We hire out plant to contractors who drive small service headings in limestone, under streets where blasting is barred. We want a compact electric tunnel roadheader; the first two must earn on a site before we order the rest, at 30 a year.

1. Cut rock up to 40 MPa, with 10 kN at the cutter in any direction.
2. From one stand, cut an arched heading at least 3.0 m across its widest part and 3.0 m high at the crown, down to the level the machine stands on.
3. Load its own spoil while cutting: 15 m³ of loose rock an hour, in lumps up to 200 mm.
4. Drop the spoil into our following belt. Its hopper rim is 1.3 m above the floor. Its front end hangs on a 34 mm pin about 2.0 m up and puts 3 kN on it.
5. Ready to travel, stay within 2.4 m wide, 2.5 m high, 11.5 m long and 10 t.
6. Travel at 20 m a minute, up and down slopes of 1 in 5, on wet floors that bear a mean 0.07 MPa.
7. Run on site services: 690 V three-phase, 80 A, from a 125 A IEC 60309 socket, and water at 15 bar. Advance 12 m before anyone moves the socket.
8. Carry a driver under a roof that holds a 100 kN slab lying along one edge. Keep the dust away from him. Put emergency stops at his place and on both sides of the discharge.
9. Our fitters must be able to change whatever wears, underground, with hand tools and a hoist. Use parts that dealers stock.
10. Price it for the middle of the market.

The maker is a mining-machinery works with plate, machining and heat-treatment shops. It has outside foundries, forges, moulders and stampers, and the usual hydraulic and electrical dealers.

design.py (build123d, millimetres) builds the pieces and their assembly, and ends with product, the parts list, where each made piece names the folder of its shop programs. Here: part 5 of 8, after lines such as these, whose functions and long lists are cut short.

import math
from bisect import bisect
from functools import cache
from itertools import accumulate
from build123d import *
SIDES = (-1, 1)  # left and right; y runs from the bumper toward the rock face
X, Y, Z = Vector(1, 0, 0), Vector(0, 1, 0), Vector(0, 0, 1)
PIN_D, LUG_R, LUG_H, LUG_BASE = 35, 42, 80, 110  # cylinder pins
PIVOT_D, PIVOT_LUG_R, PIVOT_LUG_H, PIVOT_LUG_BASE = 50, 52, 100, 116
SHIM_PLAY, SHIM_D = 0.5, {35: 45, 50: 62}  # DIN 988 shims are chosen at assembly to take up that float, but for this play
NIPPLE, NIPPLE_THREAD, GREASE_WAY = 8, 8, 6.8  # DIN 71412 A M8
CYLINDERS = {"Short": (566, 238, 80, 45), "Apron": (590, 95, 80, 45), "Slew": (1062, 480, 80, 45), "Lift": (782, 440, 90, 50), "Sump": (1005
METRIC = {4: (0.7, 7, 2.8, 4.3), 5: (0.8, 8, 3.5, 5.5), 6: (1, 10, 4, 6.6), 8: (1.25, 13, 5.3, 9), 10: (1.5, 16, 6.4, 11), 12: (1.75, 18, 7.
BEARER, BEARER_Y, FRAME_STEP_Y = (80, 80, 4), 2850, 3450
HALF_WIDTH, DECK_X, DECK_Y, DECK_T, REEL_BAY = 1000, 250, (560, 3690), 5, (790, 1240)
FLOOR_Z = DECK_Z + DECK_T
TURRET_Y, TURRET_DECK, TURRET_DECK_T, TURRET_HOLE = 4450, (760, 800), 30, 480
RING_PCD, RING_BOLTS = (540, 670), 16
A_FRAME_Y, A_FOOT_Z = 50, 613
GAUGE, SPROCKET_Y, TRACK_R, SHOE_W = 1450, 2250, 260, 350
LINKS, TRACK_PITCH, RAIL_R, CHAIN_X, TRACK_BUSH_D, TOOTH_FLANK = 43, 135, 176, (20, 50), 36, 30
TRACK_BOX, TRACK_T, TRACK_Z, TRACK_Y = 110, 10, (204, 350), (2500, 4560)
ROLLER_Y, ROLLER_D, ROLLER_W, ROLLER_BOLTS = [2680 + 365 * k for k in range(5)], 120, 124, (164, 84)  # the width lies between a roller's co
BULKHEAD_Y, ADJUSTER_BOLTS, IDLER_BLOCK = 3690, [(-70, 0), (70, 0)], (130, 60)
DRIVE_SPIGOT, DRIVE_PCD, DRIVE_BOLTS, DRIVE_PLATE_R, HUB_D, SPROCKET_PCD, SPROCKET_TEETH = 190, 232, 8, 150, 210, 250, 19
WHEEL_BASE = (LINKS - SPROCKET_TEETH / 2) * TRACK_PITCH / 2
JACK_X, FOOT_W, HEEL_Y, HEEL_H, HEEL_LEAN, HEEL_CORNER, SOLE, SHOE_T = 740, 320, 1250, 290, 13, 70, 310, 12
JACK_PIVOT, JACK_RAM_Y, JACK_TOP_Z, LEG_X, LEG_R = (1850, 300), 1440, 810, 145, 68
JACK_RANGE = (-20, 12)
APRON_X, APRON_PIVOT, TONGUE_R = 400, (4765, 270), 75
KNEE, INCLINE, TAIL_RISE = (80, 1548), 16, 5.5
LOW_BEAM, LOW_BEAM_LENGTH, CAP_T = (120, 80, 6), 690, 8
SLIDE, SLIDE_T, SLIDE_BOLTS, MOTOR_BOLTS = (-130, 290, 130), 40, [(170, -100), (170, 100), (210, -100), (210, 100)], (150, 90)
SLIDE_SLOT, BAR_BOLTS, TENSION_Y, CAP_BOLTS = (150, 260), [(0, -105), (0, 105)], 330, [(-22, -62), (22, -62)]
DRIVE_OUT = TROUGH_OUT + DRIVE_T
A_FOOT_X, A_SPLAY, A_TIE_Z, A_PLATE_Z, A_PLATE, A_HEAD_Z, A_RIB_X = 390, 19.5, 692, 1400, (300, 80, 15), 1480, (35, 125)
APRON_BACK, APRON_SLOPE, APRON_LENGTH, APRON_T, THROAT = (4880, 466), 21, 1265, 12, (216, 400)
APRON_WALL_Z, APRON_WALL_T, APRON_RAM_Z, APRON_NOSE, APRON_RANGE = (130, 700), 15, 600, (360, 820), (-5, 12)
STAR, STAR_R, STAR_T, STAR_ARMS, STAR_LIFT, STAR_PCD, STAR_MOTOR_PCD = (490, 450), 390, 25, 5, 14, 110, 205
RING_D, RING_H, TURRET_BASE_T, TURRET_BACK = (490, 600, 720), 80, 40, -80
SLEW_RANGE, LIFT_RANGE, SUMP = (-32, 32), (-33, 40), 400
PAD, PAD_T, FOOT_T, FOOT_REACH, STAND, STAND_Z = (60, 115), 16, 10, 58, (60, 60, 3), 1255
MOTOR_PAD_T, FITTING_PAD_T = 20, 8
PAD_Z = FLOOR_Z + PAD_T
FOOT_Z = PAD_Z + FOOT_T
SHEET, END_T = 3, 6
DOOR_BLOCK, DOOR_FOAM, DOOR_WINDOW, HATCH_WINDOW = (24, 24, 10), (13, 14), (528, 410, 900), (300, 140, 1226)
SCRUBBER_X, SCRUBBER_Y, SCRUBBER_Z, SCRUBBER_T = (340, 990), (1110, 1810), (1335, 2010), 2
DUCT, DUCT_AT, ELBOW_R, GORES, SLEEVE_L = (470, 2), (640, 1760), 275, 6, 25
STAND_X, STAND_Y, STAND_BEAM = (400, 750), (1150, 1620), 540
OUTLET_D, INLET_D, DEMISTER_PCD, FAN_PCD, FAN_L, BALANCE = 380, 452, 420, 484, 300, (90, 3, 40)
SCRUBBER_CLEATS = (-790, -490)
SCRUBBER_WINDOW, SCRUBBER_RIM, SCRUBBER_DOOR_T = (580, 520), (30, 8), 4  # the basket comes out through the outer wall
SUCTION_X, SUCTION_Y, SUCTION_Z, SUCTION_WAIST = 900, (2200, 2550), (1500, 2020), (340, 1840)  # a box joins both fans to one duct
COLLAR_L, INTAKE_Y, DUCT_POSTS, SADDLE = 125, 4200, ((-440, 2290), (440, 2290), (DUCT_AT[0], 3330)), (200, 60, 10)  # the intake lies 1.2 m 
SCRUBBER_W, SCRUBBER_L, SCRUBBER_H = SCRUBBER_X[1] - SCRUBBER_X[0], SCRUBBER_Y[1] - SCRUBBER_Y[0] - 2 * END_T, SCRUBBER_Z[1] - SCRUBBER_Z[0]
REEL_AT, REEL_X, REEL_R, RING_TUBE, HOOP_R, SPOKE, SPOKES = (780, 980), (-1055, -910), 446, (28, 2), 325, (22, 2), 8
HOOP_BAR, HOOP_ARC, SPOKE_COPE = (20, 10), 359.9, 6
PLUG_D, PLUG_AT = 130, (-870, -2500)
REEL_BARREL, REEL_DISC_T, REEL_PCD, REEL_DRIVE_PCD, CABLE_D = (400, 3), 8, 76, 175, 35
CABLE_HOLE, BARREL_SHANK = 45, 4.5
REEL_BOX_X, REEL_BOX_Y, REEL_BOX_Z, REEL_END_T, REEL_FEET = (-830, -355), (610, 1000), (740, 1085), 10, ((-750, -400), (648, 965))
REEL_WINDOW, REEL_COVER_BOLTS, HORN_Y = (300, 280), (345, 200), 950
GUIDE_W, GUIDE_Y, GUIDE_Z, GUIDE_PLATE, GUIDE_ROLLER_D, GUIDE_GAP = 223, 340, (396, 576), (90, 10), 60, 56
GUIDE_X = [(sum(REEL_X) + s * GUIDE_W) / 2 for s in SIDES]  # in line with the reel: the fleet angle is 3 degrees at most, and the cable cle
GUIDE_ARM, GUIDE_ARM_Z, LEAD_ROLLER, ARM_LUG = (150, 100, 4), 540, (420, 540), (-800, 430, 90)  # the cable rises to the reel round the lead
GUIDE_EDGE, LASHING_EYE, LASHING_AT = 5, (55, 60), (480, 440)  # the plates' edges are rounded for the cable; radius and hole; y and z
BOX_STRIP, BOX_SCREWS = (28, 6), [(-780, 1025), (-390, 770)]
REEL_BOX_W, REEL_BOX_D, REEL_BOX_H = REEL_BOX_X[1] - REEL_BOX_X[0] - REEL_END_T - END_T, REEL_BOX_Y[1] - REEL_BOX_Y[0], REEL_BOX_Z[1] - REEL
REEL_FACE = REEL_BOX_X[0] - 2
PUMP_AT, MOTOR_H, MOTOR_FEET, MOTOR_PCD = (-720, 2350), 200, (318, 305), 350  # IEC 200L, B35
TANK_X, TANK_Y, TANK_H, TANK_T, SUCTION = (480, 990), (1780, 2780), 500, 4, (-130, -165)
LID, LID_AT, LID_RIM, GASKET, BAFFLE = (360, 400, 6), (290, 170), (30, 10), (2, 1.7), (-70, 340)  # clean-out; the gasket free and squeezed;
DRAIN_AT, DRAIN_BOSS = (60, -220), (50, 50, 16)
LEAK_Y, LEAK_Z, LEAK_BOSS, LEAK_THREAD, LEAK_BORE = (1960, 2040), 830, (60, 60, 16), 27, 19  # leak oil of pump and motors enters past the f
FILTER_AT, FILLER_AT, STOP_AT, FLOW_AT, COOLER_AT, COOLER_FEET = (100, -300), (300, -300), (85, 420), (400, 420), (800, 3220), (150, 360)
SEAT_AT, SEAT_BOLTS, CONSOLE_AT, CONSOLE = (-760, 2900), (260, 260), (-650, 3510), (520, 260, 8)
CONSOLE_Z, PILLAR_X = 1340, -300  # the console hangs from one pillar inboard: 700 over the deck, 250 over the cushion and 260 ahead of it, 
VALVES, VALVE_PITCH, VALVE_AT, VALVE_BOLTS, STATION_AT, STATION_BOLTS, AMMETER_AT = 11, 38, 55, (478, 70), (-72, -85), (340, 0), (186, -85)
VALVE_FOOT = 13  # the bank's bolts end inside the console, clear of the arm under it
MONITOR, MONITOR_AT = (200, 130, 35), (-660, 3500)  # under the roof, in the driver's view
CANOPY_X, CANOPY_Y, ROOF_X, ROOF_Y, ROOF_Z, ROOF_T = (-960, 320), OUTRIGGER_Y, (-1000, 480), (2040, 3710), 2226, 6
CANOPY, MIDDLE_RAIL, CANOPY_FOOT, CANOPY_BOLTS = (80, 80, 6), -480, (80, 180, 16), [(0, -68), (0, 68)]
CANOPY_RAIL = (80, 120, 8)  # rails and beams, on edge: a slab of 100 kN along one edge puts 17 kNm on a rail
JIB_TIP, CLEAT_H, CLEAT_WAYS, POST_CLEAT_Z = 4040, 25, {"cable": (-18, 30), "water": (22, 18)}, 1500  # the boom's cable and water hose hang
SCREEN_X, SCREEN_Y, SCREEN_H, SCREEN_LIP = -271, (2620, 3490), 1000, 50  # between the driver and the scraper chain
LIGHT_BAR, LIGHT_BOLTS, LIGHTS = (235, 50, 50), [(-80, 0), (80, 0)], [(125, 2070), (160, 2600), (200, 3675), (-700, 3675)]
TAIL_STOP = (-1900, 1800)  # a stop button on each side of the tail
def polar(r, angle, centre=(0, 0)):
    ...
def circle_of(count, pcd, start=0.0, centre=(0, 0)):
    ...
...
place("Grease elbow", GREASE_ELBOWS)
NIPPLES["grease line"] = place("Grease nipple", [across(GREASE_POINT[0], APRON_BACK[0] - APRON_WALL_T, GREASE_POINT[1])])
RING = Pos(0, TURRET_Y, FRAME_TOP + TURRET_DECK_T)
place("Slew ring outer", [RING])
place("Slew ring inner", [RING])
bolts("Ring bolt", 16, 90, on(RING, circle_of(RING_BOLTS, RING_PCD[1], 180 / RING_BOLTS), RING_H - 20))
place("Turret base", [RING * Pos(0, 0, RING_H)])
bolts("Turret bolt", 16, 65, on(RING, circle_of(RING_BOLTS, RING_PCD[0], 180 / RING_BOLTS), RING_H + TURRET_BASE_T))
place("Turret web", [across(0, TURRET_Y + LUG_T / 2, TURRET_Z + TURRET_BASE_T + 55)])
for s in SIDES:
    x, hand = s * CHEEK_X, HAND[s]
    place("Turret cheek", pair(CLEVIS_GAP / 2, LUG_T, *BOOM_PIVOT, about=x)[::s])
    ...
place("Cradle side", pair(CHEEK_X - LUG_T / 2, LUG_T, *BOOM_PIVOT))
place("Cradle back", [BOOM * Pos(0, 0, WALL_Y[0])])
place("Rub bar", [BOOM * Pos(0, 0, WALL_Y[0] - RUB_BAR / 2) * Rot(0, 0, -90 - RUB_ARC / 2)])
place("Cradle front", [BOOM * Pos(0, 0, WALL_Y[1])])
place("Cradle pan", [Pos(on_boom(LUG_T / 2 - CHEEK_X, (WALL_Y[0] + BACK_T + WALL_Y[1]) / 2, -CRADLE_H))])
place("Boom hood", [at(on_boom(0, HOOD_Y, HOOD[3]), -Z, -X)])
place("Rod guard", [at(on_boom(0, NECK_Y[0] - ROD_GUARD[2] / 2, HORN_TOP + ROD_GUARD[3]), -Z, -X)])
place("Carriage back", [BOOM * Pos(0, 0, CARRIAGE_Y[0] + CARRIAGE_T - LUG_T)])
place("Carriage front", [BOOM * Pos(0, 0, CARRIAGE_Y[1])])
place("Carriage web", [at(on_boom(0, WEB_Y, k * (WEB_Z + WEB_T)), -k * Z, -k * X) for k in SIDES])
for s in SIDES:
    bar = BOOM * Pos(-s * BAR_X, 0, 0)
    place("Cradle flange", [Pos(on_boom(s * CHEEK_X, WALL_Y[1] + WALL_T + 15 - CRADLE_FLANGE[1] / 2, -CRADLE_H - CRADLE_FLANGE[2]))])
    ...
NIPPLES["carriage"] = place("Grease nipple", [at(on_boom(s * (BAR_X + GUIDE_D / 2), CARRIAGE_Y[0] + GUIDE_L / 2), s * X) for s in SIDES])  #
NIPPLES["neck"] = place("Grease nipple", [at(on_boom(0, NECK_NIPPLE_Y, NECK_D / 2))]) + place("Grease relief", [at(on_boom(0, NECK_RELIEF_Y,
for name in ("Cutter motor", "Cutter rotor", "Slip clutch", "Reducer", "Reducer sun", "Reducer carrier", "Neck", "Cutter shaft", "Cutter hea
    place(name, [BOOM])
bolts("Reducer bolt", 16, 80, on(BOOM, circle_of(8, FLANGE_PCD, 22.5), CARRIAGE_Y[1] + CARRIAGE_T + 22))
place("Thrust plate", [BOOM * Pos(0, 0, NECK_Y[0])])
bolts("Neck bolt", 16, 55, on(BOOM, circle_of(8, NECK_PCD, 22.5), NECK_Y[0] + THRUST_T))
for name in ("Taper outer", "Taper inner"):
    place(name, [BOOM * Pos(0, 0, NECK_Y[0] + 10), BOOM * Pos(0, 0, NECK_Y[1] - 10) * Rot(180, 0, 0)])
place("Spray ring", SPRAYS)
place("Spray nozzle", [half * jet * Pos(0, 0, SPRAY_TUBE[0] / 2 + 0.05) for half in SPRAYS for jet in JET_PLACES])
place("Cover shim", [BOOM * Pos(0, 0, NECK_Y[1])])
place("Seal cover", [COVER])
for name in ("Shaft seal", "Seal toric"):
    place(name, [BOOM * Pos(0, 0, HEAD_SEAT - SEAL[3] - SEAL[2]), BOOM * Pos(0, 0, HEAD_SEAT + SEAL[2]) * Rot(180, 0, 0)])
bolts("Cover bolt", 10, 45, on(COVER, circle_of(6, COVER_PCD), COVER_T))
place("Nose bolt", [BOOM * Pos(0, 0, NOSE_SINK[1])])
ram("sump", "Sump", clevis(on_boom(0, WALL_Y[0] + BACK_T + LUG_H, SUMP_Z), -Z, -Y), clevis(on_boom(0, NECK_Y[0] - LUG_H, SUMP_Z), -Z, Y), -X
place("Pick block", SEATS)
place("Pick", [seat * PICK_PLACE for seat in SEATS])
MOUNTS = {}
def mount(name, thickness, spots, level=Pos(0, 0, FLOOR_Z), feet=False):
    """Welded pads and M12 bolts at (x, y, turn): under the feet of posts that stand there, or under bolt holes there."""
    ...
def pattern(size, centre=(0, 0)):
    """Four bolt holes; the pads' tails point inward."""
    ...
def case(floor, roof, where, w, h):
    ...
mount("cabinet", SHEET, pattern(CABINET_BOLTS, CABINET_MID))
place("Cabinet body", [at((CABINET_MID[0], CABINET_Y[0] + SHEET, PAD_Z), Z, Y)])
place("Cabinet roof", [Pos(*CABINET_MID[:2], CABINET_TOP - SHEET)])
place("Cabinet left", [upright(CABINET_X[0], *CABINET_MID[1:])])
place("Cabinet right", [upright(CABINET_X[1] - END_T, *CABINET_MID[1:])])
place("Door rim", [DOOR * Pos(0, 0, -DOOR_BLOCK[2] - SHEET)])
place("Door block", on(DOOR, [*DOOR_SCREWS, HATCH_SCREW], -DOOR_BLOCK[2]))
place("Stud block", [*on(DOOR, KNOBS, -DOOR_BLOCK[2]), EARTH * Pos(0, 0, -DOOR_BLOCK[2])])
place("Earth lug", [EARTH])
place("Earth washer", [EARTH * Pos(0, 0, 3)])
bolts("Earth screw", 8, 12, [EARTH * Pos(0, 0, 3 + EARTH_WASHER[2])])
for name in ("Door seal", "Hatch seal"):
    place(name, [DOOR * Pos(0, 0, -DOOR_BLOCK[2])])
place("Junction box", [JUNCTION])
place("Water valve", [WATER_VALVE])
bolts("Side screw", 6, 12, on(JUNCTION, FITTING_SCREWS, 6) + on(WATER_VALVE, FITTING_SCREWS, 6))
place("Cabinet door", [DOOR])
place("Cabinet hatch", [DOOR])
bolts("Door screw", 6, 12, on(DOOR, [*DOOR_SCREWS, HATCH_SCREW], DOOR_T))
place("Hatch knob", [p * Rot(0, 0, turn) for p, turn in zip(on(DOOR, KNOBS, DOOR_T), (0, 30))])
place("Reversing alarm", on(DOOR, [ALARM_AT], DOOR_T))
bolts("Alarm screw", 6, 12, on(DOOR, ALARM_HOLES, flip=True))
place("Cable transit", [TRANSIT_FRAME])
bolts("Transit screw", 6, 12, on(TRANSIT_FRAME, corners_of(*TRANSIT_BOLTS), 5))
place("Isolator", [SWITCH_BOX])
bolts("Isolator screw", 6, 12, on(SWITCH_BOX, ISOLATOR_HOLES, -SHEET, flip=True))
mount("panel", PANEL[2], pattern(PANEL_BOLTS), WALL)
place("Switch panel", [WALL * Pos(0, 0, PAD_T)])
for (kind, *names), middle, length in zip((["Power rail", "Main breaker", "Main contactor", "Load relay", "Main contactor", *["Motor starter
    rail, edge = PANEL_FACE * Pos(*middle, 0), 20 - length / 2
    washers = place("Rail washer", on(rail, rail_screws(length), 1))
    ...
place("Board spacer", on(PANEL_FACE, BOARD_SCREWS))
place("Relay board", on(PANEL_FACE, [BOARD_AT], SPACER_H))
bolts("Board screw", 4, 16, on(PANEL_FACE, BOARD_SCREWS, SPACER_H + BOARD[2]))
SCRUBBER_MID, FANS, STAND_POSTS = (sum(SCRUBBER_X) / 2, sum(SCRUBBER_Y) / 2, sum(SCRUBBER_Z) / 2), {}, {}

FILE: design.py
for s in SIDES:
    spots = [(s * x, y, s * (-90 if x == STAND_X[0] else 90)) for y in STAND_Y for x in STAND_X]
    mount(f"{HAND[s]} scrubber", FOOT_T, spots, feet=True)
    STAND_POSTS[s] = place("Stand post", [Pos(x, y, FOOT_Z) for x, y, _ in spots])
    place("Stand beam", [at((s * SCRUBBER_X[0], y, STAND_Z + BEARER[1] / 2), s * X) for y in STAND_Y])
    case("Scrubber floor", "Scrubber roof", at((s * SCRUBBER_X[1], SCRUBBER_MID[1], SCRUBBER_Z[0]), Z, -s * X), SCRUBBER_W, SCRUBBER_H)
    for name, y in (("Scrubber back", SCRUBBER_Y[0]), ("Scrubber front", SCRUBBER_Y[1] - END_T)):
        place(name, [at((s * SCRUBBER_MID[0], y + END_T * (s > 0), SCRUBBER_MID[2]), -s * Y, s * X)])
    elbow = Pos(s * (DUCT_AT[0] + ELBOW_R), SCRUBBER_Y[0], DUCT_AT[1])
    gore = at((-s * ELBOW_R, 0, 0), Vector(s * tan(GORE_MITRE), -1, 0), Vector(s, tan(GORE_MITRE), 0))
    place("Elbow gore", [elbow * Rot(0, 0, s * 2 * GORE_MITRE * k) * gore for k in range(GORES)])
    place("Hose stub", [at((s * SCRUBBER_X[0], *SCRUBBER_MID[1:]), -s * X)])
    demister, FANS[s] = (at((s * DUCT_AT[0], y, DUCT_AT[1]), Y, x) for y, x in ((SCRUBBER_Y[0] + END_T, s * X), (SCRUBBER_Y[1], -X)))
    place("Demister", [demister])
    bolts("Demister bolt", 6, 10, on(demister, DEMISTER_BOLTS, 3))
    place("Basket seat", [demister])
    place("Basket lip", [demister * Pos(0, 0, SHEET + 1)])
    door = at((s * (SCRUBBER_X[1] + SCRUBBER_RIM[1]), *SCRUBBER_MID[1:]), s * X)
    place("Scrubber rim", [door * Pos(0, 0, -SCRUBBER_RIM[1])])
    place("Scrubber gasket", [door])
    place("Scrubber door", [door * Pos(0, 0, GASKET[1])])
    bolts("Scrubber door bolt", 8, 12, on(door, SCRUBBER_DOOR_BOLTS, GASKET[1] + SCRUBBER_DOOR_T))
    place("Fan case", [FANS[s]])
    place("Fan wheel", [FANS[s]])
    bolts("Fan bolt", 6, 12, on(FANS[s], duct_screws(FAN_PCD), 5))
    place("Collar seal", [FANS[s] * Pos(0, 0, FAN_L - 25)])
    place("Fan collar", [at((s * DUCT_AT[0], SUCTION_Y[0], DUCT_AT[1]), -Y)])
place("Elbow sleeve", [at((-DUCT_AT[0] - ELBOW_R, SCRUBBER_Y[0] - ELBOW_R, DUCT_AT[1]), -X)])
place("Elbow rim", [at((DUCT_AT[0] + ELBOW_R, SCRUBBER_Y[0] - ELBOW_R, DUCT_AT[1]), X)])
spots = [Pos(x, SCRUBBER_Y[0] - PAD[0] / 2, SCRUBBER_Z[0]) * Rot(0, 0, 90) for x in SCRUBBER_CLEATS]
CLEATS = (place("Mount pad", [p * Pos(0, 0, -PAD_T) for p in spots]), place("Foot", spots), bolts("Pad bolt 25", 12, 25, [p * Pos(0, FOOT_REACH, FOOT_T) for p in spots]))
place("Balance hose", [at((0, *SCRUBBER_MID[1:]), X)])
place("Suction back", [across(0, SUCTION_Y[0] + SHEET, 0)])
place("Suction front", [across(0, SUCTION_Y[1], 0)])
place("Suction floor", [Pos(0, sum(SUCTION_Y) / 2, SUCTION_Z[0])])
place("Suction roof", [Pos(0, sum(SUCTION_Y) / 2, SUCTION_WAIST[1] - SCRUBBER_T)])
place("Suction duct", [at((DUCT_AT[0], SUCTION_Y[1], DUCT_AT[1]), Y)])
place("Duct saddle", [across(DUCT_AT[0], DUCT_POSTS[-1][1] + SADDLE[2] / 2, SUCTION_Z[0])])
place("Duct post", [Pos(x, y, FOOT_Z) for x, y in DUCT_POSTS])
mount("duct", FOOT_T, [(x, y, 180) for x, y in DUCT_POSTS], feet=True)

# Cable reel and fairlead
REEL_BOX_MID = (REEL_BOX_X[0] + REEL_END_T + REEL_BOX_W / 2, sum(REEL_BOX_Y) / 2, sum(REEL_BOX_Z) / 2)
spots = [(x, y, 180 if y == REEL_FEET[1][0] else 0) for x in REEL_FEET[0] for y in REEL_FEET[1]]
mount("reel box", FOOT_T, spots, feet=True)
place("Box leg", [Pos(x, y, FOOT_Z) for x, y, _ in spots])
case("Reel box floor", "Reel box roof", at((REEL_BOX_MID[0], REEL_BOX_Y[1], REEL_BOX_Z[0]), Z, -Y), REEL_BOX_D, REEL_BOX_H)
place("Box strip", [across(REEL_BOX_MID[0], REEL_FEET[1][0] - STAND[1] / 2, REEL_BOX_Z[0] - BOX_STRIP[0] / 2 - 1)])
BOX_STUDS = place("Stud block", on(across(0, REEL_BOX_Y[0] + SHEET + DOOR_BLOCK[2], 0), BOX_SCREWS))
bolts("Bonding screw", 8, 12, on(across(0, REEL_BOX_Y[0], 0), BOX_SCREWS))
place("Reel plate", [upright(REEL_BOX_X[0], *REEL_BOX_MID[1:])])
place("Reel box frame", [upright(REEL_BOX_X[1] - END_T, *REEL_BOX_MID[1:])])
REEL_COVER = upright(REEL_BOX_X[1], *REEL_BOX_MID[1:])
place("Reel box cover", [REEL_COVER])
for name, (_, _, spot) in GROMMETS.items():
    place(name, on(REEL_COVER, [spot], SHEET))
bolts("Reel cover screw", 6, 10, on(REEL_COVER, corners_of(*REEL_COVER_BOLTS), SHEET))
HORN = Pos(REEL_BOX_MID[0], HORN_Y, REEL_BOX_Z[1])
place("Horn", [HORN])
bolts("Horn screw", 6, 10, on(HORN, [(-25, 0), (25, 0)], -SHEET, flip=True))
REEL_DRIVE = upright(REEL_BOX_X[0] + REEL_END_T, *REEL_AT)
place("Reel drive", [REEL_DRIVE])
place("Reel shaft", [REEL_DRIVE])
bolts("Reel drive bolt", 10, 20, on(REEL_DRIVE, circle_of(6, REEL_DRIVE_PCD), 10))
place("Reel disc", [upright(REEL_FACE - REEL_DISC_T, *REEL_AT)])
bolts("Reel bolt", 10, 25, on(upright(REEL_FACE - REEL_DISC_T, *REEL_AT), circle_of(6, REEL_PCD), flip=True))
place("Reel barrel", [at((REEL_FACE - REEL_DISC_T, *REEL_AT), -X, Y)])
for s, x in zip(SIDES, REEL_X):
    place("Reel ring", [upright(x, *REEL_AT, -70)])
    place("Reel hoop", [upright(x + s * (SPOKE[0] + HOOP_BAR[1]) / 2, *REEL_AT, -70)])
    place("Reel spoke", [upright(x, *REEL_AT, 360 * k / SPOKES) * at((REEL_BARREL[0] / 2, 0, 0), X) for k in range(SPOKES)])
place("Barrel grommet", [at((sum(REEL_X) / 2, REEL_AT[0] + REEL_BARREL[0] / 2 - BARREL_SHANK - 0.2, REEL_AT[1]), -Y)])
place("Mains plug", [at((*PLUG_AT, PLUG_D / 2), -Y)])
place("Cable coil", [upright(sum(REEL_X) / 2, *REEL_AT)])
GUIDE = Pos(sum(GUIDE_X) / 2, GUIDE_Y, GUIDE_Z[0])
place("Guide plate", [GUIDE, GUIDE * Pos(0, 0, GUIDE_H) * Rot(180, 0, 0)])
place("Guide horn", [GUIDE * Pos(s * GUIDE_MOUTH, 0, z + GUIDE_PLATE[1] * (s < 0)) * (Rot(180, 0, 0) if s < 0 else Rot(0, 0, 180)) for z in (0, GUIDE_H - GUIDE_PLATE[1]) for s in SIDES])
place("Guide end", [upright(x, GUIDE_Y, sum(GUIDE_Z) / 2) for x in (GUIDE_X[0], GUIDE_X[1] - GUIDE_PLATE[1])])
place("Guide cheek", pair(GUIDE_H / 2 - GUIDE_PLATE[1], GUIDE_PLATE[1], *LEAD_ROLLER, 90, about=sum(GUIDE_X) / 2))
GUIDE_AXES = [*on(GUIDE, GUIDE_PINS), at((sum(GUIDE_X) / 2 + GUIDE_H / 2, *LEAD_ROLLER), -X)]
place("Guide roller", [axis * Pos(0, 0, GUIDE_PLATE[1]) for axis in GUIDE_AXES])
place("Guide pin", [axis * Pos(0, 0, GUIDE_H) * Rot(180, 0, 0) for axis in GUIDE_AXES])
GUIDE_CLIPS = [clipped("Cylinder", axis * Rot(180, 0, 0)) for axis in GUIDE_AXES]
place("Guide arm", [at((GUIDE_ARM_AT[0], GUIDE_ARM_Y, GUIDE_ARM_Z), Y, X)])
place("Guide arm end", [across(GUIDE_ARM_AT[0], y, GUIDE_ARM_Z) for y in (GUIDE_ARM_Y, DECK_Y[0])])
place("Lashing eye", [across(GUIDE_ARM_AT[0], *LASHING_AT)])
place("Arm lug", [upright(*ARM_LUG[:2], GUIDE_ARM_Z + GUIDE_ARM[1] / 2)])
place("Guide gusset", [across(GUIDE_X[1], GUIDE_Y + GUIDE_PLATE[1], GUIDE_ARM_Z - GUIDE_ARM[1] / 2)])

# Power pack
PUMP = at((*PUMP_AT, FLOOR_Z + MOTOR_PAD_T + MOTOR_H), Y, -X)
spots = [Pos(x, y, FLOOR_Z) * Rot(0, 0, turn) for x, y, turn in pattern(MOTOR_FEET, (PUMP_AT[0], PUMP_AT[1] + sum(v for _, v in MOTOR_FOOT_HOLES) / 4))]
MOUNTS["pump"] = (place("Motor pad", [p * Pos(0, -FOOT_REACH, 0) for p in spots]), bolts("Motor bolt", 16, 40, [p * Pos(0, 0, MOTOR_PAD_T + 22) for p in spots]), [])
for name in ("Pump motor", "Pump rotor", "Pump", "Pump shaft"):
    place(name, [PUMP])
bolts("Pump bolt", 16, 55, on(PUMP, circle_of(4, MOTOR_PCD, 45), 16))
nuts("Pump nut", 16, on(PUMP, circle_of(4, MOTOR_PCD, 45), -20, flip=True))
TANK_MID = (sum(TANK_X) / 2, sum(TANK_Y) / 2, FOOT_Z + TANK_H / 2)
mount("tank", FOOT_T, pattern((TANK_W - 100, TANK_L - 60), TANK_MID), feet=True)
case("Tank floor", "Tank top", Pos(TANK_X[0], TANK_MID[1], FOOT_Z), TANK_W, TANK_H)
place("Tank back", [across(TANK_MID[0], TANK_Y[0] + TANK_T, TANK_MID[2])])
place("Tank front", [across(TANK_MID[0], TANK_Y[1], TANK_MID[2])])
place("Tank baffle", [across(TANK_MID[0], TANK_MID[1] + BAFFLE[0], FOOT_Z + TANK_T)])
CLEAN_OUT = Pos(TANK_X[1] - LID_AT[0], TANK_MID[1] + LID_AT[1], FOOT_Z + TANK_H + LID_RIM[1])
place("Lid rim", [CLEAN_OUT * Pos(0, 0, -LID_RIM[1])])
place("Lid gasket", [CLEAN_OUT])
place("Tank lid", [CLEAN_OUT * Pos(0, 0, GASKET[1])])
bolts("Lid bolt", 8, 16, on(CLEAN_OUT, LID_BOLTS, GASKET[1] + LID[2]))
DRAIN = at((TANK_MID[0] + DRAIN_AT[0], TANK_Y[1], TANK_MID[2] + DRAIN_AT[1]), Y)
place("Drain boss", [DRAIN])
place("Drain plug", [DRAIN * Pos(0, 0, DRAIN_BOSS[2])])

LEAKS = [at((TANK_X[0] - LEAK_BOSS[2], y, LEAK_Z), -X) for y in LEAK_Y]
place("Leak boss", [port * Pos(0, 0, -LEAK_BOSS[2]) for port in LEAKS])
place("Leak union", LEAKS)
FITTINGS = {name: Pos(TANK_X[1] - u, TANK_MID[1] + v, FOOT_Z + TANK_H + FITTING_PAD_T) for name, (u, v) in (("Return filter", FILTER_AT), ("Tank filler", FILLER_AT), ("Stop box", STOP_AT), ("Flow switch", FLOW_AT))}
FITTINGS["Suction valve"] = at((TANK_MID[0] + SUCTION[0], TANK_Y[1] + FITTING_PAD_T, TANK_MID[2] + SUCTION[1]), Y, Z)
for name, where in FITTINGS.items():
    place(name, [where])
    place("Stop pad" if name in ("Stop box", "Flow switch") else "Fitting pad", [where * Pos(0, 0, -FITTING_PAD_T)])
    bolts("Fitting screw", 6, 12, on(where, FITTING_SCREWS, 6))
COOLER = Pos(*COOLER_AT, PAD_Z)
mount("cooler", 6, pattern(COOLER_FEET, COOLER_AT))
place("Oil cooler", [COOLER])

# Driver's stand and lamps
mount("seat", 6, pattern(SEAT_BOLTS, SEAT_AT))
place("Seat", [Pos(*SEAT_AT, PAD_Z)])
CONSOLE_TOP = Pos(*CONSOLE_AT, CONSOLE_Z + CONSOLE[2])
place("Console", [Pos(*CONSOLE_AT, CONSOLE_Z)])
VALVE_BANK, STATION, AMMETER = on(CONSOLE_TOP, [(0, VALVE_AT), STATION_AT, AMMETER_AT])
place("Valve bank", [VALVE_BANK])
bolts("Valve bolt", 8, 20, on(VALVE_BANK, corners_of(*VALVE_BOLTS), VALVE_FOOT))
place("Travel switch", on(VALVE_BANK, TRAVEL_SWITCHES, 120))
place("Control station", [STATION])
place("Ammeter", [AMMETER])
bolts("Station screw", 6, 12, on(STATION, STATION_SCREWS, 6) + on(AMMETER, FITTING_SCREWS, 6))
for name, spots in (("canopy", [(x, y) for x in CANOPY_X for y in CANOPY_Y]), ("console", [(PILLAR_X, CANOPY_Y[1])])):
    spots = [Pos(x, y, FLOOR_Z + MOTOR_PAD_T) for x, y in spots]
    MOUNTS[name] = (place("Canopy pad", [p * Pos(0, 0, -MOTOR_PAD_T) for p in spots]), bolts("Canopy bolt", 16, 35, [b for p in spots for b in on(p, CANOPY_BOLTS, CANOPY_FOOT[2])]), place("Canopy foot", spots))
    place("Canopy post" if name == "canopy" else "Console pillar", [p * Pos(0, 0, CANOPY_FOOT[2]) for p in spots])
place("Console arm", [at((PILLAR_X, CANOPY_Y[1], CONSOLE_Z - CANOPY[1] / 2), -X, -Z)])
place("Canopy beam", [at((ROOF_X[0], y, ROOF_Z - CANOPY_RAIL[1] / 2), X) for y in CANOPY_Y])
place("Canopy rail", [at((x, CANOPY_Y[0] + CANOPY[0] / 2, ROOF_Z - CANOPY_RAIL[1] / 2), Y) for x in (*CANOPY_X, MIDDLE_RAIL)])
place("Chain screen", [at((SCREEN_X, SCREEN_Y[0], FLOOR_Z + SCREEN_H / 2), -X, Y)])
place("Roof", [Pos(0, 0, ROOF_Z)])
place("Light bar", [Pos(x, y, ROOF_Z) for x, y in LIGHTS])
place("Monitor", [Pos(*MONITOR_AT, ROOF_Z)])
bolts("Light screw", 6, 16, [p for where in PLACES["Light bar"] + PLACES["Monitor"] for p in on(where, LIGHT_BOLTS, ROOF_T)])
place("Cable jib", [at((0, CANOPY_Y[1] + CANOPY[0] / 2, ROOF_Z - CANOPY[1] / 2), Y)])
POST_CLEAT = at((CANOPY_X[1], CANOPY_Y[1] + CANOPY[0] / 2 + FITTING_PAD_T, POST_CLEAT_Z), Y, X)
JIB_CLEAT = at((0, JIB_TIP - 35, ROOF_Z - CANOPY[1] - FITTING_PAD_T), -Z, X)
CLEAT_PADS = place("Stop pad", [where * Pos(0, 0, -FITTING_PAD_T) for where in (POST_CLEAT, JIB_CLEAT)])
place("Cable cleat", [POST_CLEAT, JIB_CLEAT])
bolts("Cleat screw", 6, 12, on(POST_CLEAT, FITTING_SCREWS, 6) + on(JIB_CLEAT, FITTING_SCREWS, 6))
TAIL_STOPS = [at((s * (DRIVE_OUT + FITTING_PAD_T), *TAIL_STOP), s * X) for s in SIDES]
TAIL_STOP_PADS, TAIL_STOP_BOXES = place("Stop pad", [where * Pos(0, 0, -FITTING_PAD_T) for where in TAIL_STOPS]), place("Stop box", TAIL_STOPS)
bolts("Stop screw", 6, 12, [p for where in TAIL_STOPS for p in on(where, FITTING_SCREWS, 6)])
for name, cap in zip(("Work lamp", "Camera"), PLACES["Arm cap"]):
    place(name, [cap * Pos(0, 0, CAP_T)])
    bolts("Cap screw", 8, 12, on(cap, CAP_BOLTS, CAP_T + 4))


# ---------------------------------------------------------------- what the pieces are, and how they go together

S355, S235, BRONZE, ALLOY, WEAR = "structural steel S355", "mild steel S235", "phosphor bronze", "alloy steel 42CrMo4", "wear steel 450 HB"
OFF_WHITE, DUSTY, DARK = "#ddd8cc paint", "#b9b1a3 paint", "#4a4743 paint"
PIECES, BODIES, JOINS, JOINTS, LOOPS, COUPLES, DRIVES, ORDER, CABLES = {}, {"frame": []}, [], [], [], [], [], [], []


def made(material, finish, *names):
    PIECES.update({name: {"folder": name.lower().replace(" ", "_"), "material": material, "finish": finish} for name in names})


def bought(what, parts, finish=OFF_WHITE, material="steel", threads=None):
    """parts: {piece: kilograms} of one unit; threads: {piece: its threads, male or tapped}."""
    for name, kg in parts.items():
        PIECES[name] = {"bought": what, "material": material, "finish": finish, "grams": round(kg * 1000, 1), **({"threads": threads[name]} if name in (threads or {}) else {})}


def tapped(size, centres, start, end):
    return [{"male": False, "d": size, "pitch": METRIC[size][0], "from": [u, v, start], "to": [u, v, end]} for u, v in centres]


def each(name, side=0):
    """All copies of a piece, or the left or right half of them."""
    names = [f"{name}-{k + 1}" for k in range(len(PLACES[name]))]
    return names if not side else names[:len(names) // 2] if side < 0 else names[len(names) // 2:]


def listed(copies):
    return [copies] if isinstance(copies, str) else list(copies)


def weld(these, those):
    """MAG fillet welds between each of these and each of those."""
    JOINS.extend([a, b, "weld"] for a in listed(these) for b in listed(those))


def put(copies, way=None, travel=400, **words):
    return {"put": listed(copies), **({"from": [round(v, 6) for v in Vector(way).normalized()], "travel": travel} if way is not None else {}), **words}


def put_by(copies, *moves):
    """A way in of several straight moves, listed from the piece's place outward."""
    return {"put": listed(copies), "path": [[round(v, 3) for v in move] for move in moves]}


def group(name, *steps):
    return {"group": name, "steps": list(steps)}


def hinge(name, parent, body, copies, where, axis, span=None):
    BODIES[body] = listed(copies)
    JOINTS.append({"name": name, "type": "hinge", "on": parent, "moves": body, "at": list(where), "axis": list(axis), **({"range": list(span)} if span else {})})


def drive(joint, by, rated, peak, speed, brake=True):
    """A cylinder's brake is its counterbalance valve; its rated figure holds over the whole range, at the pressure of its valve section."""
    DRIVES.append({"joint": joint, "by": by, "rated": rated, "peak": peak, "speed": speed, "brake": brake})


def pin_parts(name):
    """The copies of a joint that go with its lugs."""
    return [*LUGS.get(name, []), *NIPPLES.get(name, []), *PIN_STOPS.get(name, []), *{**CYLINDER_PINS, **PIVOT_PINS}[name][:-1]]


def pin_steps(name, *then, beyond=()):
    """then, beyond: further moves of a pin, and of its shim, that have no straight way out."""
    shaft, rings, clip, middle = {**CYLINDER_PINS, **PIVOT_PINS}[name]
    way = way_of(middle)
    return [put_by(shaft, way * -95, *then), put_by(rings, way * 15, *beyond), put(clip, way, 15), *[put(nipple, -way, 10) for nipple in NIPPLES.get(name, [])]]


def boss_in(name, plate):
    boss, bush = BOSSES[name]
    weld(boss, plate)
    JOINS.append([bush, boss, "press"])


def ram_joints(name, fixed, moved):
    """A cylinder swings on its base pin, slides, and closes the loop at its rod pin."""
    unit, base, rod = RAMS[name], CYLINDER_PINS[f"{name} base"][-1], CYLINDER_PINS[f"{name} rod"][-1]
    BODIES[fixed] += pin_parts(f"{name} base")
    BODIES[moved] += pin_parts(f"{name} rod")
    hinge(f"{name} swing", fixed, f"{name} barrel", unit["copies"][0], base.position, way_of(base))
    BODIES[f"{name} rod"] = [unit["copies"][1]]
    JOINTS.append({"name": f"{name} stroke", "type": "slide", "on": f"{name} barrel", "moves": f"{name} rod", "at": list(rod.position), "axis": list(way_of(unit["barrel"], X)),
                   "range": [-unit["out"], CYLINDERS[unit["kind"]][1] - unit["out"]]})
    LOOPS.append({"between": [f"{name} rod", moved], "at": list(rod.position), "axis": list(way_of(rod))})


def ram_steps(name, way, travel=400, *then, beyond=()):
    return [put(RAMS[name]["copies"], way, travel), *[step for end in ("base", "rod") for step in pin_steps(f"{name} {end}", *then, beyond=beyond)]]


made(S355, OFF_WHITE, "Lug", "Pivot lug", "Pivot boss", "Pin stop")
made(ALLOY, "zinc steel", "Cylinder pin", "Pivot pin")
made(BRONZE, "bronze", "Pivot bush")
bought("shaft circlip DIN 471 35 x 1.5, groove 33 x 1.6", {"Cylinder circlip": 0.004}, "blackened steel", "spring steel")
bought("shaft circlip DIN 471 50 x 2, groove 47 x 2.15", {"Pivot circlip": 0.012}, "blackened steel", "spring steel")
for kind, d in (("Cylinder", PIN_D), ("Pivot", PIVOT_D)):
    PIECES[f"{kind} circlip"]["flexible"] = True
    bought(f"pack of shim rings DIN 988 {d} x {SHIM_D[d]}, 0.5 to 5 thick as needed", {f"{kind} shim": d / 2500}, "grey steel")
for what, name, kg in (("grease nipple DIN 71412 A M8 x 1.25", "Grease nipple", 0.003), ("swivel elbow M8 x 1.25 for a 6 mm grease line", "Grease elbow", 0.015),
                       ("grease relief fitting M8 x 1.25, opens at 0.3 bar", "Grease relief", 0.006)):
    bought(what, {name: kg}, "zinc steel", threads={name: [{"male": True, "d": NIPPLE, "pitch": METRIC[NIPPLE][0], "from": [0, 0, 0], "to": [0, 0, -5.5]}]})
for kind, (closed, stroke, bore, rod) in CYLINDERS.items():
    what = f"hydraulic cylinder {bore}/{rod} x {stroke}, greased eye ends for 35 mm pins, 180 bar, with counterbalance valve"
    bought(what, {f"{kind} barrel": (7 + stroke * 0.017) * bore / 80})
    bought(what, {f"{kind} rod": (4.5 + stroke * 0.0125) * (rod / 45) ** 2}, "chrome")
PIECES.update({name: {"bought": f"ISO4017 M{size}x{length}"} for name, (size, length) in BOLTS.items()})
PIECES.update({name: {"bought": f"ISO4032 M{size}"} for name, size in NUTS.items()})

# Main frame and track frames: one weldment
made(S355, OFF_WHITE, "Frame side", "Rail", "Cross beam", "Stub beam", "Bearer", "Jack bearer", "Rear bearer", "Front bearer", "Turret deck", "Slew post", "Apron tongue", "Tongue web", "Bumper", "Bumper cheek", "Hitch", "Jack beam",
     "Outrigger", "Outrigger knee", "Frame web", "Bearer prop", "Slew brace", "Sizing plate", "Tower top", "Tower side", "Left deck", "Right deck")
made(S355, DUSTY, "Track side", "Outer track side", "Track cover", "Track top", "Roller bar", "Bulkhead", "Travel plate", "Jack leg", "Jack shoe")
weld(each("Cross beam"), each("Frame side"))
weld(["Turret deck-1", "Sizing plate-1"], each("Frame side"))
weld("Turret deck-1", "Sizing plate-1")
weld("Bumper-1", [*each("Rail"), *each("Bumper cheek"), "Hitch-1"])
BEARERS = ["Rear bearer-1", *each("Jack bearer"), "Outrigger-1", "Bearer-1"]
weld(BEARERS[:-1], each("Rail"))
weld(BEARERS[-2:], each("Frame side"))
weld(each("Outrigger knee"), ["Outrigger-1", "Frame side-1"])
weld(each("Frame web"), ["Outrigger-1", *each("Frame side"), *each("Rail")])
FRAME_STEPS = [put("Cross beam-1"), put("Cross beam-2", Z)]
for s in SIDES:
    one = lambda name: each(name, s)[0]
    floor, hand = f"{HAND[s].title()} deck-1", HAND[s]
    inner, outer = one("Track side"), one("Outer track side")
    weld(one("Frame side"), [one("Rail"), one("Stub beam"), one("Front bearer"), one("Jack beam")])
    weld([inner, outer], [one("Track top"), *each("Bulkhead", s)])
    for plate, bar in zip((inner, outer), each("Roller bar", s)):
        weld(plate, bar)
    weld(inner, [*each("Cross beam"), one("Stub beam"), one("Travel plate")])
    weld(one("Apron tongue"), one("Stub beam"))
    weld(one("Tongue web"), [one("Apron tongue"), one("Stub beam"), one("Frame side")])
    weld(one("Slew post"), ["Cross beam-1", floor])
    weld(one("Slew brace"), [one("Slew post"), floor])
    weld(one("Bearer prop"), ["Cross beam-2", one("Front bearer")])
    weld(floor, [*BEARERS, one("Front bearer"), *each("Tower side", s)])
    weld(one("Tower top"), each("Tower side", s) + LUGS[f"{hand} jack base"])
    weld(one("Jack beam"), LUGS[f"{hand} jack -1"] + LUGS[f"{hand} jack 1"])
    for k in SIDES:
        weld(PIN_STOPS[f"{hand} jack {k}"], LUGS[f"{hand} jack {k}"][0])
    FRAME_STEPS += [put(one("Frame side"), s * X, 600), put(one("Rail"), -Y, 700), put(one("Bearer prop"), Z), put([one("Stub beam"), one("Front bearer"), one("Jack beam")], s * X), put(one("Apron tongue"), -Z),
                    put(one("Tongue web"), -Z), put(LUGS[f"{hand} jack -1"] + LUGS[f"{hand} jack 1"], -Z, 150), put(PIN_STOPS[f"{hand} jack -1"] + PIN_STOPS[f"{hand} jack 1"], -Z, 150),
                    group(f"{hand} track frame", put(one("Track top")), put(each("Bulkhead", s), -Z), put([inner, outer], -Z), put(each("Roller bar", s), -Z), put(one("Travel plate"), -s * X)),
                    put(f"@{hand} track frame", s * X, 600),
                    group(f"{hand} tower", put(one("Tower top")), put(each("Tower side", s) + LUGS[f"{hand} jack base"], -Z))]
FRAME_STEPS += [put("Bumper-1", -Y), put("Bumper cheek-1", -X), put("Bumper cheek-2", X), put("Hitch-1", -Y), put(each("Frame web"), -Z), put(BEARERS, Z), put(each("Outrigger knee"), -Z), put(each("Slew post"), Z),
                put(["Left deck-1", "Right deck-1"], Z, 600), put(each("Slew brace"), Z, 600), put("@left tower", Z), put("@right tower", Z), put("Sizing plate-1", Y), put("Turret deck-1", Z)]

# Tracks
bought("final drive: piston motor, spring brake and planetary gearbox, 8.3 kNm, ports G 3/4", {"Travel motor": 36, "Travel hub": 34}, DARK,
       threads={"Travel motor": tapped(16, circle_of(DRIVE_BOLTS, DRIVE_PCD), -TRACK_BOX, 24 - TRACK_BOX), "Travel hub": tapped(16, circle_of(DRIVE_BOLTS, SPROCKET_PCD), -16, -40)})
bought("track sprocket, 19 teeth for 135 mm pitch, hardened", {"Sprocket": 22}, DARK)
bought("track chain, 43 links of 135 mm pitch with 350 mm triple-grouser shoes", {"Track chain": 290}, "#6b6358 paint")
bought("sealed track roller 120 mm", {"Roller axle": 3.5, "Roller": 8}, DARK)
bought("sealed carrier roller 60 mm", {"Top roller axle": 2.5, "Top roller": 2}, DARK)
bought("idler 352 mm with yoke, recoil spring and grease tensioner with its fill and relief valve", {"Idler yoke": 32, "Idler": 34}, DARK)
PIECES["Idler yoke"]["threads"] = [{"male": False, "d": 16, "pitch": 2, "from": [(back := BULKHEAD_Y - SPROCKET_Y - WHEEL_BASE), v, u], "to": [back + 25, v, u]} for u, v in ADJUSTER_BOLTS]
TRACK_STEPS = []

for s in SIDES:
    one, hand, x = lambda name: each(name, s)[0], HAND[s], s * GAUGE / 2
    hinge(f"{hand} track", "frame", f"{hand} sprocket", [one("Travel hub"), one("Sprocket"), *each("Sprocket bolt", s)], (x, SPROCKET_Y, TRACK_R), -X)
    hinge(f"{hand} idler", "frame", f"{hand} idler", one("Idler"), (x, SPROCKET_Y + WHEEL_BASE, TRACK_R), -X)
    hinge(f"{hand} top roller", "frame", f"{hand} top roller", one("Top roller"), PLACES["Top roller axle"][s > 0].position, -X)
    for k, (roller, y) in enumerate(zip(each("Roller", s), ROLLER_Y), 1):
        hinge(f"{hand} roller {k}", "frame", f"{hand} roller {k}", roller, (x, y, TRACK_R - RAIL_R + ROLLER_D / 2), -X)
    COUPLES.append({"follows": f"{hand} idler", "drive": f"{hand} track", "between": [one("Idler"), one("Sprocket")], "belt": one("Track chain")})  # the chain also turns the rollers
    drive(f"{hand} track", [one("Travel motor"), one("Travel hub")], 6000, 8300, 117)
    TRACK_STEPS += [put([one("Idler yoke"), one("Idler")], Y, 950), put(each("Adjuster bolt", s), -Y, 50),
                    put(each("Roller axle", s) + each("Roller", s), -Z, 70), put(each("Roller bolt", s), -Z, 50),
                    put([one("Top roller axle"), one("Top roller")], s * X), put(each("Top roller bolt", s), Z, 30),
                    put([one("Travel motor"), one("Travel hub")], s * X), put_by(each("Travel bolt", s), -s * X * 220, -Z * 100), put(one("Sprocket"), s * X), put(each("Sprocket bolt", s), s * X, 60),
                    put(one("Track chain"), in_place="wound"), put(one("Track cover"), s * X, 100), put(each("Track cover bolt", s), s * X, 100)]

# Stabilisers
JACK_STEPS = []
for s in SIDES:
    hand, legs, shoe = HAND[s], each("Jack leg", s), each("Jack shoe", s)[0]
    pivots = [f"{hand} jack {k}" for k in SIDES]
    hinge(f"{hand} stabiliser", "frame", f"{hand} leg", [shoe, *legs, *BOSSES[pivots[0]], *BOSSES[pivots[1]]], (s * JACK_X, *JACK_PIVOT), X, JACK_RANGE)
    weld(shoe, legs + LUGS[f"{hand} jack rod"])
    for name, leg in zip(pivots, legs):
        boss_in(name, leg)
    ram_joints(f"{hand} jack", "frame", f"{hand} leg")
    drive(f"{hand} stabiliser", RAMS[f"{hand} jack"]["copies"], 12500, 15000, 8)  # 70 bar: 33 kN, with about 30 kN on the foot
    JACK_STEPS += [group(f"{hand} leg", put(shoe), put(LUGS[f"{hand} jack rod"], Z), put(legs, Y), *[put(BOSSES[p][part], k * X, 60) for part in (0, 1) for p, k in zip(pivots, SIDES)]),
                   put(RAMS[f"{hand} jack"]["copies"], -Z, 900), *pin_steps(f"{hand} jack base"), put(f"@{hand} leg", -Y, 1300), *pin_steps(pivots[0]), *pin_steps(pivots[1]), *pin_steps(f"{hand} jack rod", beyond=[X * -s * 200])]

# Conveyor
PIECES["Slide washer"] = {"bought": "ISO7089 M16"}
made(S355, OFF_WHITE, "Front side", "Trough pad", "Trough flange", "Middle side", "Tail side", "Drive plate", "Hood wall", "Low beam", "Beam cap", "Slot bar", "Rear arm", "Front arm",
     "Arm cap", "Arm nose", "Head beam", "Hitch eye", "Safety lug", "Tension block", "Slide plate", "Frame leg", "Frame tie", "Frame sleeve", "Frame head", "Frame plate", "Frame rib", "Foot gusset", "Head gusset",
     "Frame bracket", "Bracket tie", "Hose tab", "Post", "Post gusset", "Post cleat")
made(WEAR, OFF_WHITE, "Front belly", "Front deck", *FLOORS)
made(S235, OFF_WHITE, "Arm flange")
made(S355, DUSTY, "Wheel spacer")
made(ALLOY, DUSTY, "Drum", "Tail roller")
made(WEAR, DUSTY, "Chain wheel")
made(ALLOY, "zinc steel", "Nose pin", "Axle pin", "Frame pin")
bought("radial piston motor, 1,100 cm3, 2.75 kNm at 175 bar, splined hollow shaft", {"Drum motor": 56, "Drum motor shaft": 10}, threads={"Drum motor": tapped(16, corners_of(*MOTOR_BOLTS), 0, 22)})
bought("sealed spherical roller bearing BS2-2212-2RS, 60 x 110 x 34", {"Drum bearing outer": 0.55, "Drum bearing inner": 0.75}, "ground steel", "bearing steel 100Cr6")
bought("rotary shaft seal 50 x 60 x 7, type A", {"Roller seal": 0.01}, "black rubber", "rubber NBR")
bought("scraper chain assembly: two round-link chains 14 x 50 DIN 22252 with forged flights", {"Scraper chain": 290}, DUSTY)
# The trough rides on the A-frame, and its nose is pinned to the apron and rises with it
A_FRAME = ("Frame leg", "Frame tie", "Frame sleeve", "Frame head", "Frame plate", "Frame rib", "Foot gusset", "Head gusset")
TROUGH = ("Front side", "Front belly", "Front deck", "Middle side", "Tail side", *FLOORS, "Trough pad", "Trough flange", "Flange bolt", "Flange nut", "Frame bracket", "Bracket tie", "Hose tab", "Post cleat", "Cleat bolt", "Drive plate",
          "Hood wall", "Low beam", "Beam cap", "Slot bar", "Bar bolt", "Rear arm", "Front arm", "Arm flange", "Arm cap", "Arm nose", "Head beam", "Hitch eye", "Safety lug", "Tension block", "Tension bolt", "Tension nut",
          "Slide plate", "Slide washer", "Slide bolt", "Drum motor", "Drum motor bolt", "Drum bearing outer", "Scraper chain", "Work lamp", "Camera", "Cap screw", "Stop screw")
hinge("A-frame", "frame", "A-frame", [c for name in A_FRAME for c in each(name)] + NIPPLES["sleeves"], (0, A_FRAME_Y, A_FOOT_Z), X)
hinge("trough", "A-frame", "trough", [*[c for name in TROUGH for c in each(name)], *LONG_PINS["frame head"], *NIPPLES["frame head"], *PIN_STOPS["frame head"], *TAIL_STOP_PADS, *TAIL_STOP_BOXES], (0, A_FRAME_Y, A_HEAD_Z), X)
LOOPS.append({"between": ["trough", "apron"], "at": [0, *NOSE_AT], "axis": list(X)})
hinge("conveyor", "trough", "drum", ["Drum-1", *each("Chain wheel"), *each("Wheel spacer"), *each("Drum bearing inner"), *each("Drum motor shaft")], DRUM_AT.position, X)
hinge("tail roller", "trough", "tail roller", ["Tail roller-1", *ROLLER_BUSHES, *each("Roller seal")], (0, *NOSE_AT), X)
COUPLES += [{"follows": "tail roller", "drive": "conveyor", "between": ["Tail roller-1", wheel], "belt": "Scraper chain-1"} for wheel in each("Chain wheel")]
drive("conveyor", ["Drum motor-1", "Drum motor shaft-1"], 4500, 5500, 180, brake=False)  # 0.35 m/s on 66 l/min; both motors drive, and are rated as one
JOINS += [[ring, "Tail roller-1", "press"] for ring in ROLLER_BUSHES + each("Roller seal")] + [[ring, "Drum-1", "press"] for ring in each("Drum bearing inner")]
for section in ("Front", "Middle", "Tail"):
    weld(each(f"{section} side"), [f"{section} belly-1", f"{section} deck-1"])
weld("Hood wall-1", each("Drive plate"))
weld("Head beam-1", [*each("Arm nose"), "Hitch eye-1", *each("Safety lug")])
weld("Drum-1", each("Chain wheel"))
weld("Frame tie-1", each("Frame leg") + each("Foot gusset"))
weld("Frame plate-1", each("Frame leg") + each("Frame rib") + each("Head gusset"))
weld("Frame head-1", each("Frame rib"))
weld(["Middle belly-1", "Bracket tie-1"], each("Frame bracket"))
weld("Tail side-1", "Hose tab-1")
weld("Middle side-2", "Hose tab-2")
weld("Frame bracket-2", PIN_STOPS["frame head"])
FLANGES = {s: each("Trough flange", s) for s in SIDES}
for s in SIDES:
    one = lambda name: each(name, s)[0]
    weld(one("Front side"), [*each("Trough pad", s), FLANGES[s][0]])
    weld(one("Middle side"), FLANGES[s][1:3])
    weld(one("Tail side"), [FLANGES[s][3], one("Drive plate")])
    weld(one("Drive plate"), [one("Low beam"), one("Rear arm"), one("Front arm"), one("Tension block"), TAIL_STOP_PADS[s > 0]])
    weld(one("Low beam"), each("Beam cap", s))
    weld(one("Rear arm"), [one("Front arm"), one("Arm flange"), one("Arm cap")])
    weld(one("Front arm"), one("Arm flange"))
    weld(one("Arm nose"), [one("Arm cap"), one("Arm flange")])
    weld(one("Frame leg"), [one("Frame sleeve"), one("Foot gusset"), one("Head gusset")])
    weld(one("Post"), one("Rail"))
    weld(one("Post gusset"), [one("Post"), "Bumper-1"])
    weld(one("Wheel spacer"), "Drum-1")
FRAME_STEPS += [put(each("Post"), Z), put(each("Post gusset"), Z)]
UP_INCLINE, UP_TAIL = Vector(0, *polar(1, 180 - INCLINE)), Vector(0, *polar(1, 180 - TAIL_RISE))


def from_sides(*names, travel=400):
    """Steps that bring the left and right copies of these pieces in from their sides."""
    return [put(each(name, s), s * X, travel) for name in names for s in SIDES]


def long_pin(name, travel):
    return [put(LONG_PINS[name][0], X, travel), *[put(ring, -X, 15) for ring in LONG_PINS[name][1:]], *[put(nipple, -X, 10) for nipple in NIPPLES.get(name, [])]]

CONVEYOR_STEPS = [
    group("tail roller", put("Tail roller-1"), *[put(bush, s * X, 60) for bush, s in zip(ROLLER_BUSHES, SIDES)], *from_sides("Roller seal", travel=20)),
    group("front trough", put("Front deck-1"), *from_sides("Front side"), put("Front belly-1", -Z), *from_sides("Trough pad"), *[put(FLANGES[s][0], s * X) for s in SIDES]),
    put_by("@front trough", UP_INCLINE * 1800, Z * 1500),
    group("middle trough", put("Middle deck-1"), *from_sides("Middle side"), put("Middle belly-1", -Z), put(each("Frame bracket"), -Z), put("Bracket tie-1", -Z),
          put([*PIN_STOPS["frame head"], "Hose tab-2"], X), *[put(FLANGES[s][1:3], s * X) for s in SIDES]),
    put("@middle trough", Vector(0, *polar(1, 90 - INCLINE)), 900), *from_sides("Post cleat", "Cleat bolt", travel=50),
    group("A-frame", put("Frame tie-1"), *from_sides("Frame leg"), put(each("Frame sleeve"), -Z), put("Frame plate-1", Z), put(each("Foot gusset") + each("Head gusset"), -Y), put(each("Frame rib"), Z), put("Frame head-1", Z),
          put(NIPPLES["sleeves"], Y, 10)),
    put("@A-frame", -Y, 900), put(FOOT_SHIMS, -Y, 100), *long_pin("frame foot", 930), *long_pin("frame head", 450),
    group("tail", put("Tail deck-1"), *from_sides("Tail side"), put("Tail belly-1", -Z), put("Hose tab-1", -X), *from_sides("Drive plate"), put("Hood wall-1", -Z), *from_sides("Low beam", "Beam cap", "Tension block", "Rear arm", "Front arm", "Arm cap", "Arm nose"),
          put(each("Arm flange"), Z), put("Head beam-1", -Y), put(["Hitch eye-1", *each("Safety lug")], -Y), *[put([FLANGES[s][3], TAIL_STOP_PADS[s > 0]], s * X) for s in SIDES]),
    put("@tail", UP_TAIL, 900),
    put(each("Flange bolt", -1)[:3] + each("Flange bolt", 1)[:3], UP_INCLINE, 70), put(each("Flange nut", -1)[:3] + each("Flange nut", 1)[:3], -UP_INCLINE, 30),
    put(each("Flange bolt", -1)[3:] + each("Flange bolt", 1)[3:], UP_TAIL, 70), put(each("Flange nut", -1)[3:] + each("Flange nut", 1)[3:], -UP_TAIL, 30),
    *[group(f"{HAND[s]} drum motor", put(each("Slide plate", s)), put(each("Drum motor", s) + each("Drum motor shaft", s), s * X), put(each("Drum motor bolt", s), -s * X, 70)) for s in SIDES],
    group("drum", put("Drum-1"), *[put(copy, s * X) for s in SIDES for copy in (each("Chain wheel", s)[0], each("Wheel spacer", s)[0], each("Chain wheel", s)[1])],
          *[put(each("Drum bearing outer", s) + each("Drum bearing inner", s), s * X) for s in SIDES], *[put(f"@{HAND[s]} drum motor", s * X) for s in SIDES]),
    *[group(f"{HAND[s]} tensioner", put(each("Tension bolt", s)), put(each("Tension nut", s), -Y, 100)) for s in SIDES],
    put("@drum", -Y, 1100), *[put_by(f"@{HAND[s]} tensioner", Y * 80, s * X * 300) for s in SIDES], *from_sides("Slide washer", "Slide bolt", "Slot bar", "Bar bolt", travel=80)]

# Apron
made(S355, OFF_WHITE, "Apron wall", "Apron cheek", "Throat rib", "Apron rib", "Apron guard", "Star cone")
made(WEAR, OFF_WHITE, "Apron deck", "Apron wing", "Boot")
made(WEAR, DUSTY, "Star")
bought("radial piston wheel motor, 500 cm3, 1.4 kNm at 175 bar", {"Star motor": 24, "Star shaft": 10}, DARK,
       threads={"Star motor": tapped(12, circle_of(6, STAR_MOTOR_PCD), 0, -22), "Star shaft": tapped(12, circle_of(6, STAR_PCD), APRON_T + STAR_LIFT, 2)})
hinge("apron", "frame", "apron", ["Apron deck-1", *[c for name in ("Apron wing", "Apron wall", "Apron cheek", "Throat rib", "Boot", "Apron rib", "Apron guard", "Star motor", "Star motor bolt", "Grease elbow") for c in each(name)],
                                  *LONG_PINS["nose"], *PIN_STOPS["nose"], *NIPPLES["grease line"]], (0, *APRON_PIVOT), X, APRON_RANGE)
drive("apron", RAMS["left apron ram"]["copies"], 25000, 40000, 4)  # 130 bar; both cylinders drive, and are rated as one
weld("Apron deck-1", each("Apron wing") + each("Apron wall") + each("Throat rib") + each("Apron rib") + each("Apron guard"))
weld("Boot-1", each("Throat rib"))
weld("Throat rib-2", PIN_STOPS["nose"])
APRON_UP = way_of(APRON)
APRON_STEPS = []
for s in SIDES:
    one, hand = lambda name: each(name, s)[0], HAND[s]
    BODIES["apron"] += pin_parts(f"{hand} apron")
    ram_joints(f"{hand} apron ram", "frame", "apron")
    boss_in(f"{hand} apron", one("Apron tongue"))
    weld(one("Apron wall"), [one("Throat rib"), *each("Apron rib", s), one("Apron guard"), *each("Apron cheek", s)])
    weld(one("Apron wing"), one("Apron guard"))
    weld(each("Apron cheek", s)[s < 0], PIN_STOPS[f"{hand} apron"])
    weld(one("Stub beam"), LUGS[f"{hand} apron ram base"])
    weld(one("Slew post"), LUGS[f"{hand} slew base"])
    weld(one("Star"), one("Star cone"))
    hinge(f"{hand} star", "apron", f"{hand} star", [one("Star shaft"), one("Star"), one("Star cone"), *each("Star bolt", s)], STARS[s].position, APRON_UP * s)
    drive(f"{hand} star", [one("Star motor"), one("Star shaft")], 1100, 1250, 200, brake=False)
    FRAME_STEPS += [put(BOSSES[f"{hand} apron"][0], s * X, 60), put(LUGS[f"{hand} apron ram base"], Y, 700), put(LUGS[f"{hand} slew base"], Y)]
    APRON_STEPS += [put(BOSSES[f"{hand} apron"][1], s * X, 60), group(f"{hand} star", put(one("Star")), put(one("Star cone"), APRON_UP))]
APRON_STEPS += [group("apron", put("Apron deck-1"), put(each("Throat rib") + each("Apron rib"), -Z), put("Boot-1", -Z), put(each("Apron wall"), -Y), put(each("Apron wing"), Y), *from_sides("Apron guard"),
                      put(each("Apron cheek"), -Y), put(PIN_STOPS["left apron"] + PIN_STOPS["right apron"] + PIN_STOPS["nose"], -Z), put("Grease elbow-2", Y, 20), put(NIPPLES["grease line"], -Y, 10)),
                put("@tail roller", -UP_INCLINE), put("Scraper chain-1", in_place="threaded"), put_by("@apron", UP_INCLINE * -130, Y * 900),
                *[step for s, hand in HAND.items() for step in (*pin_steps(f"{hand} apron"), *ram_steps(f"{hand} apron ram", Z, 200, Z * 900, beyond=[Z * 150, X * s * 900]))],
                *long_pin("nose", 1250), put("Grease elbow-1", X, 20),
                put(each("Star motor") + each("Star shaft"), -APRON_UP), put(each("Star motor bolt"), APRON_UP, 50), put("@left star", APRON_UP), put("@right star", APRON_UP), put(each("Star bolt"), APRON_UP, 100)]

# Turret
made(S355, OFF_WHITE, "Turret base", "Turret cheek", "Cheek rib", "Turret web")
bought("sealed four-point ball slewing ring 490 x 720 x 80", {"Slew ring outer": 52, "Slew ring inner": 48}, DARK, ALLOY,
       threads={"Slew ring inner": tapped(16, circle_of(RING_BOLTS, RING_PCD[0], 180 / RING_BOLTS), RING_H, RING_H - 32)})
hinge("slew", "frame", "turret", ["Turret base-1", "Turret web-1", "Slew ring inner-1", *each("Turret cheek"), *each("Cheek rib"), *each("Turret bolt")], RING.position, Z, SLEW_RANGE)
drive("slew", RAMS["left slew"]["copies"], 36000, 43000, 6)  # 120 bar; one cylinder pushes while the other pulls, and they are rated as one
weld("Turret base-1", [*each("Turret cheek"), *each("Cheek rib"), "Turret web-1"])
RING_SEATS = {"Turret deck": [RING_PCD[1] / 2, 0, TURRET_DECK_T], "Turret base": [RING_PCD[0] / 2, 0, 0]}
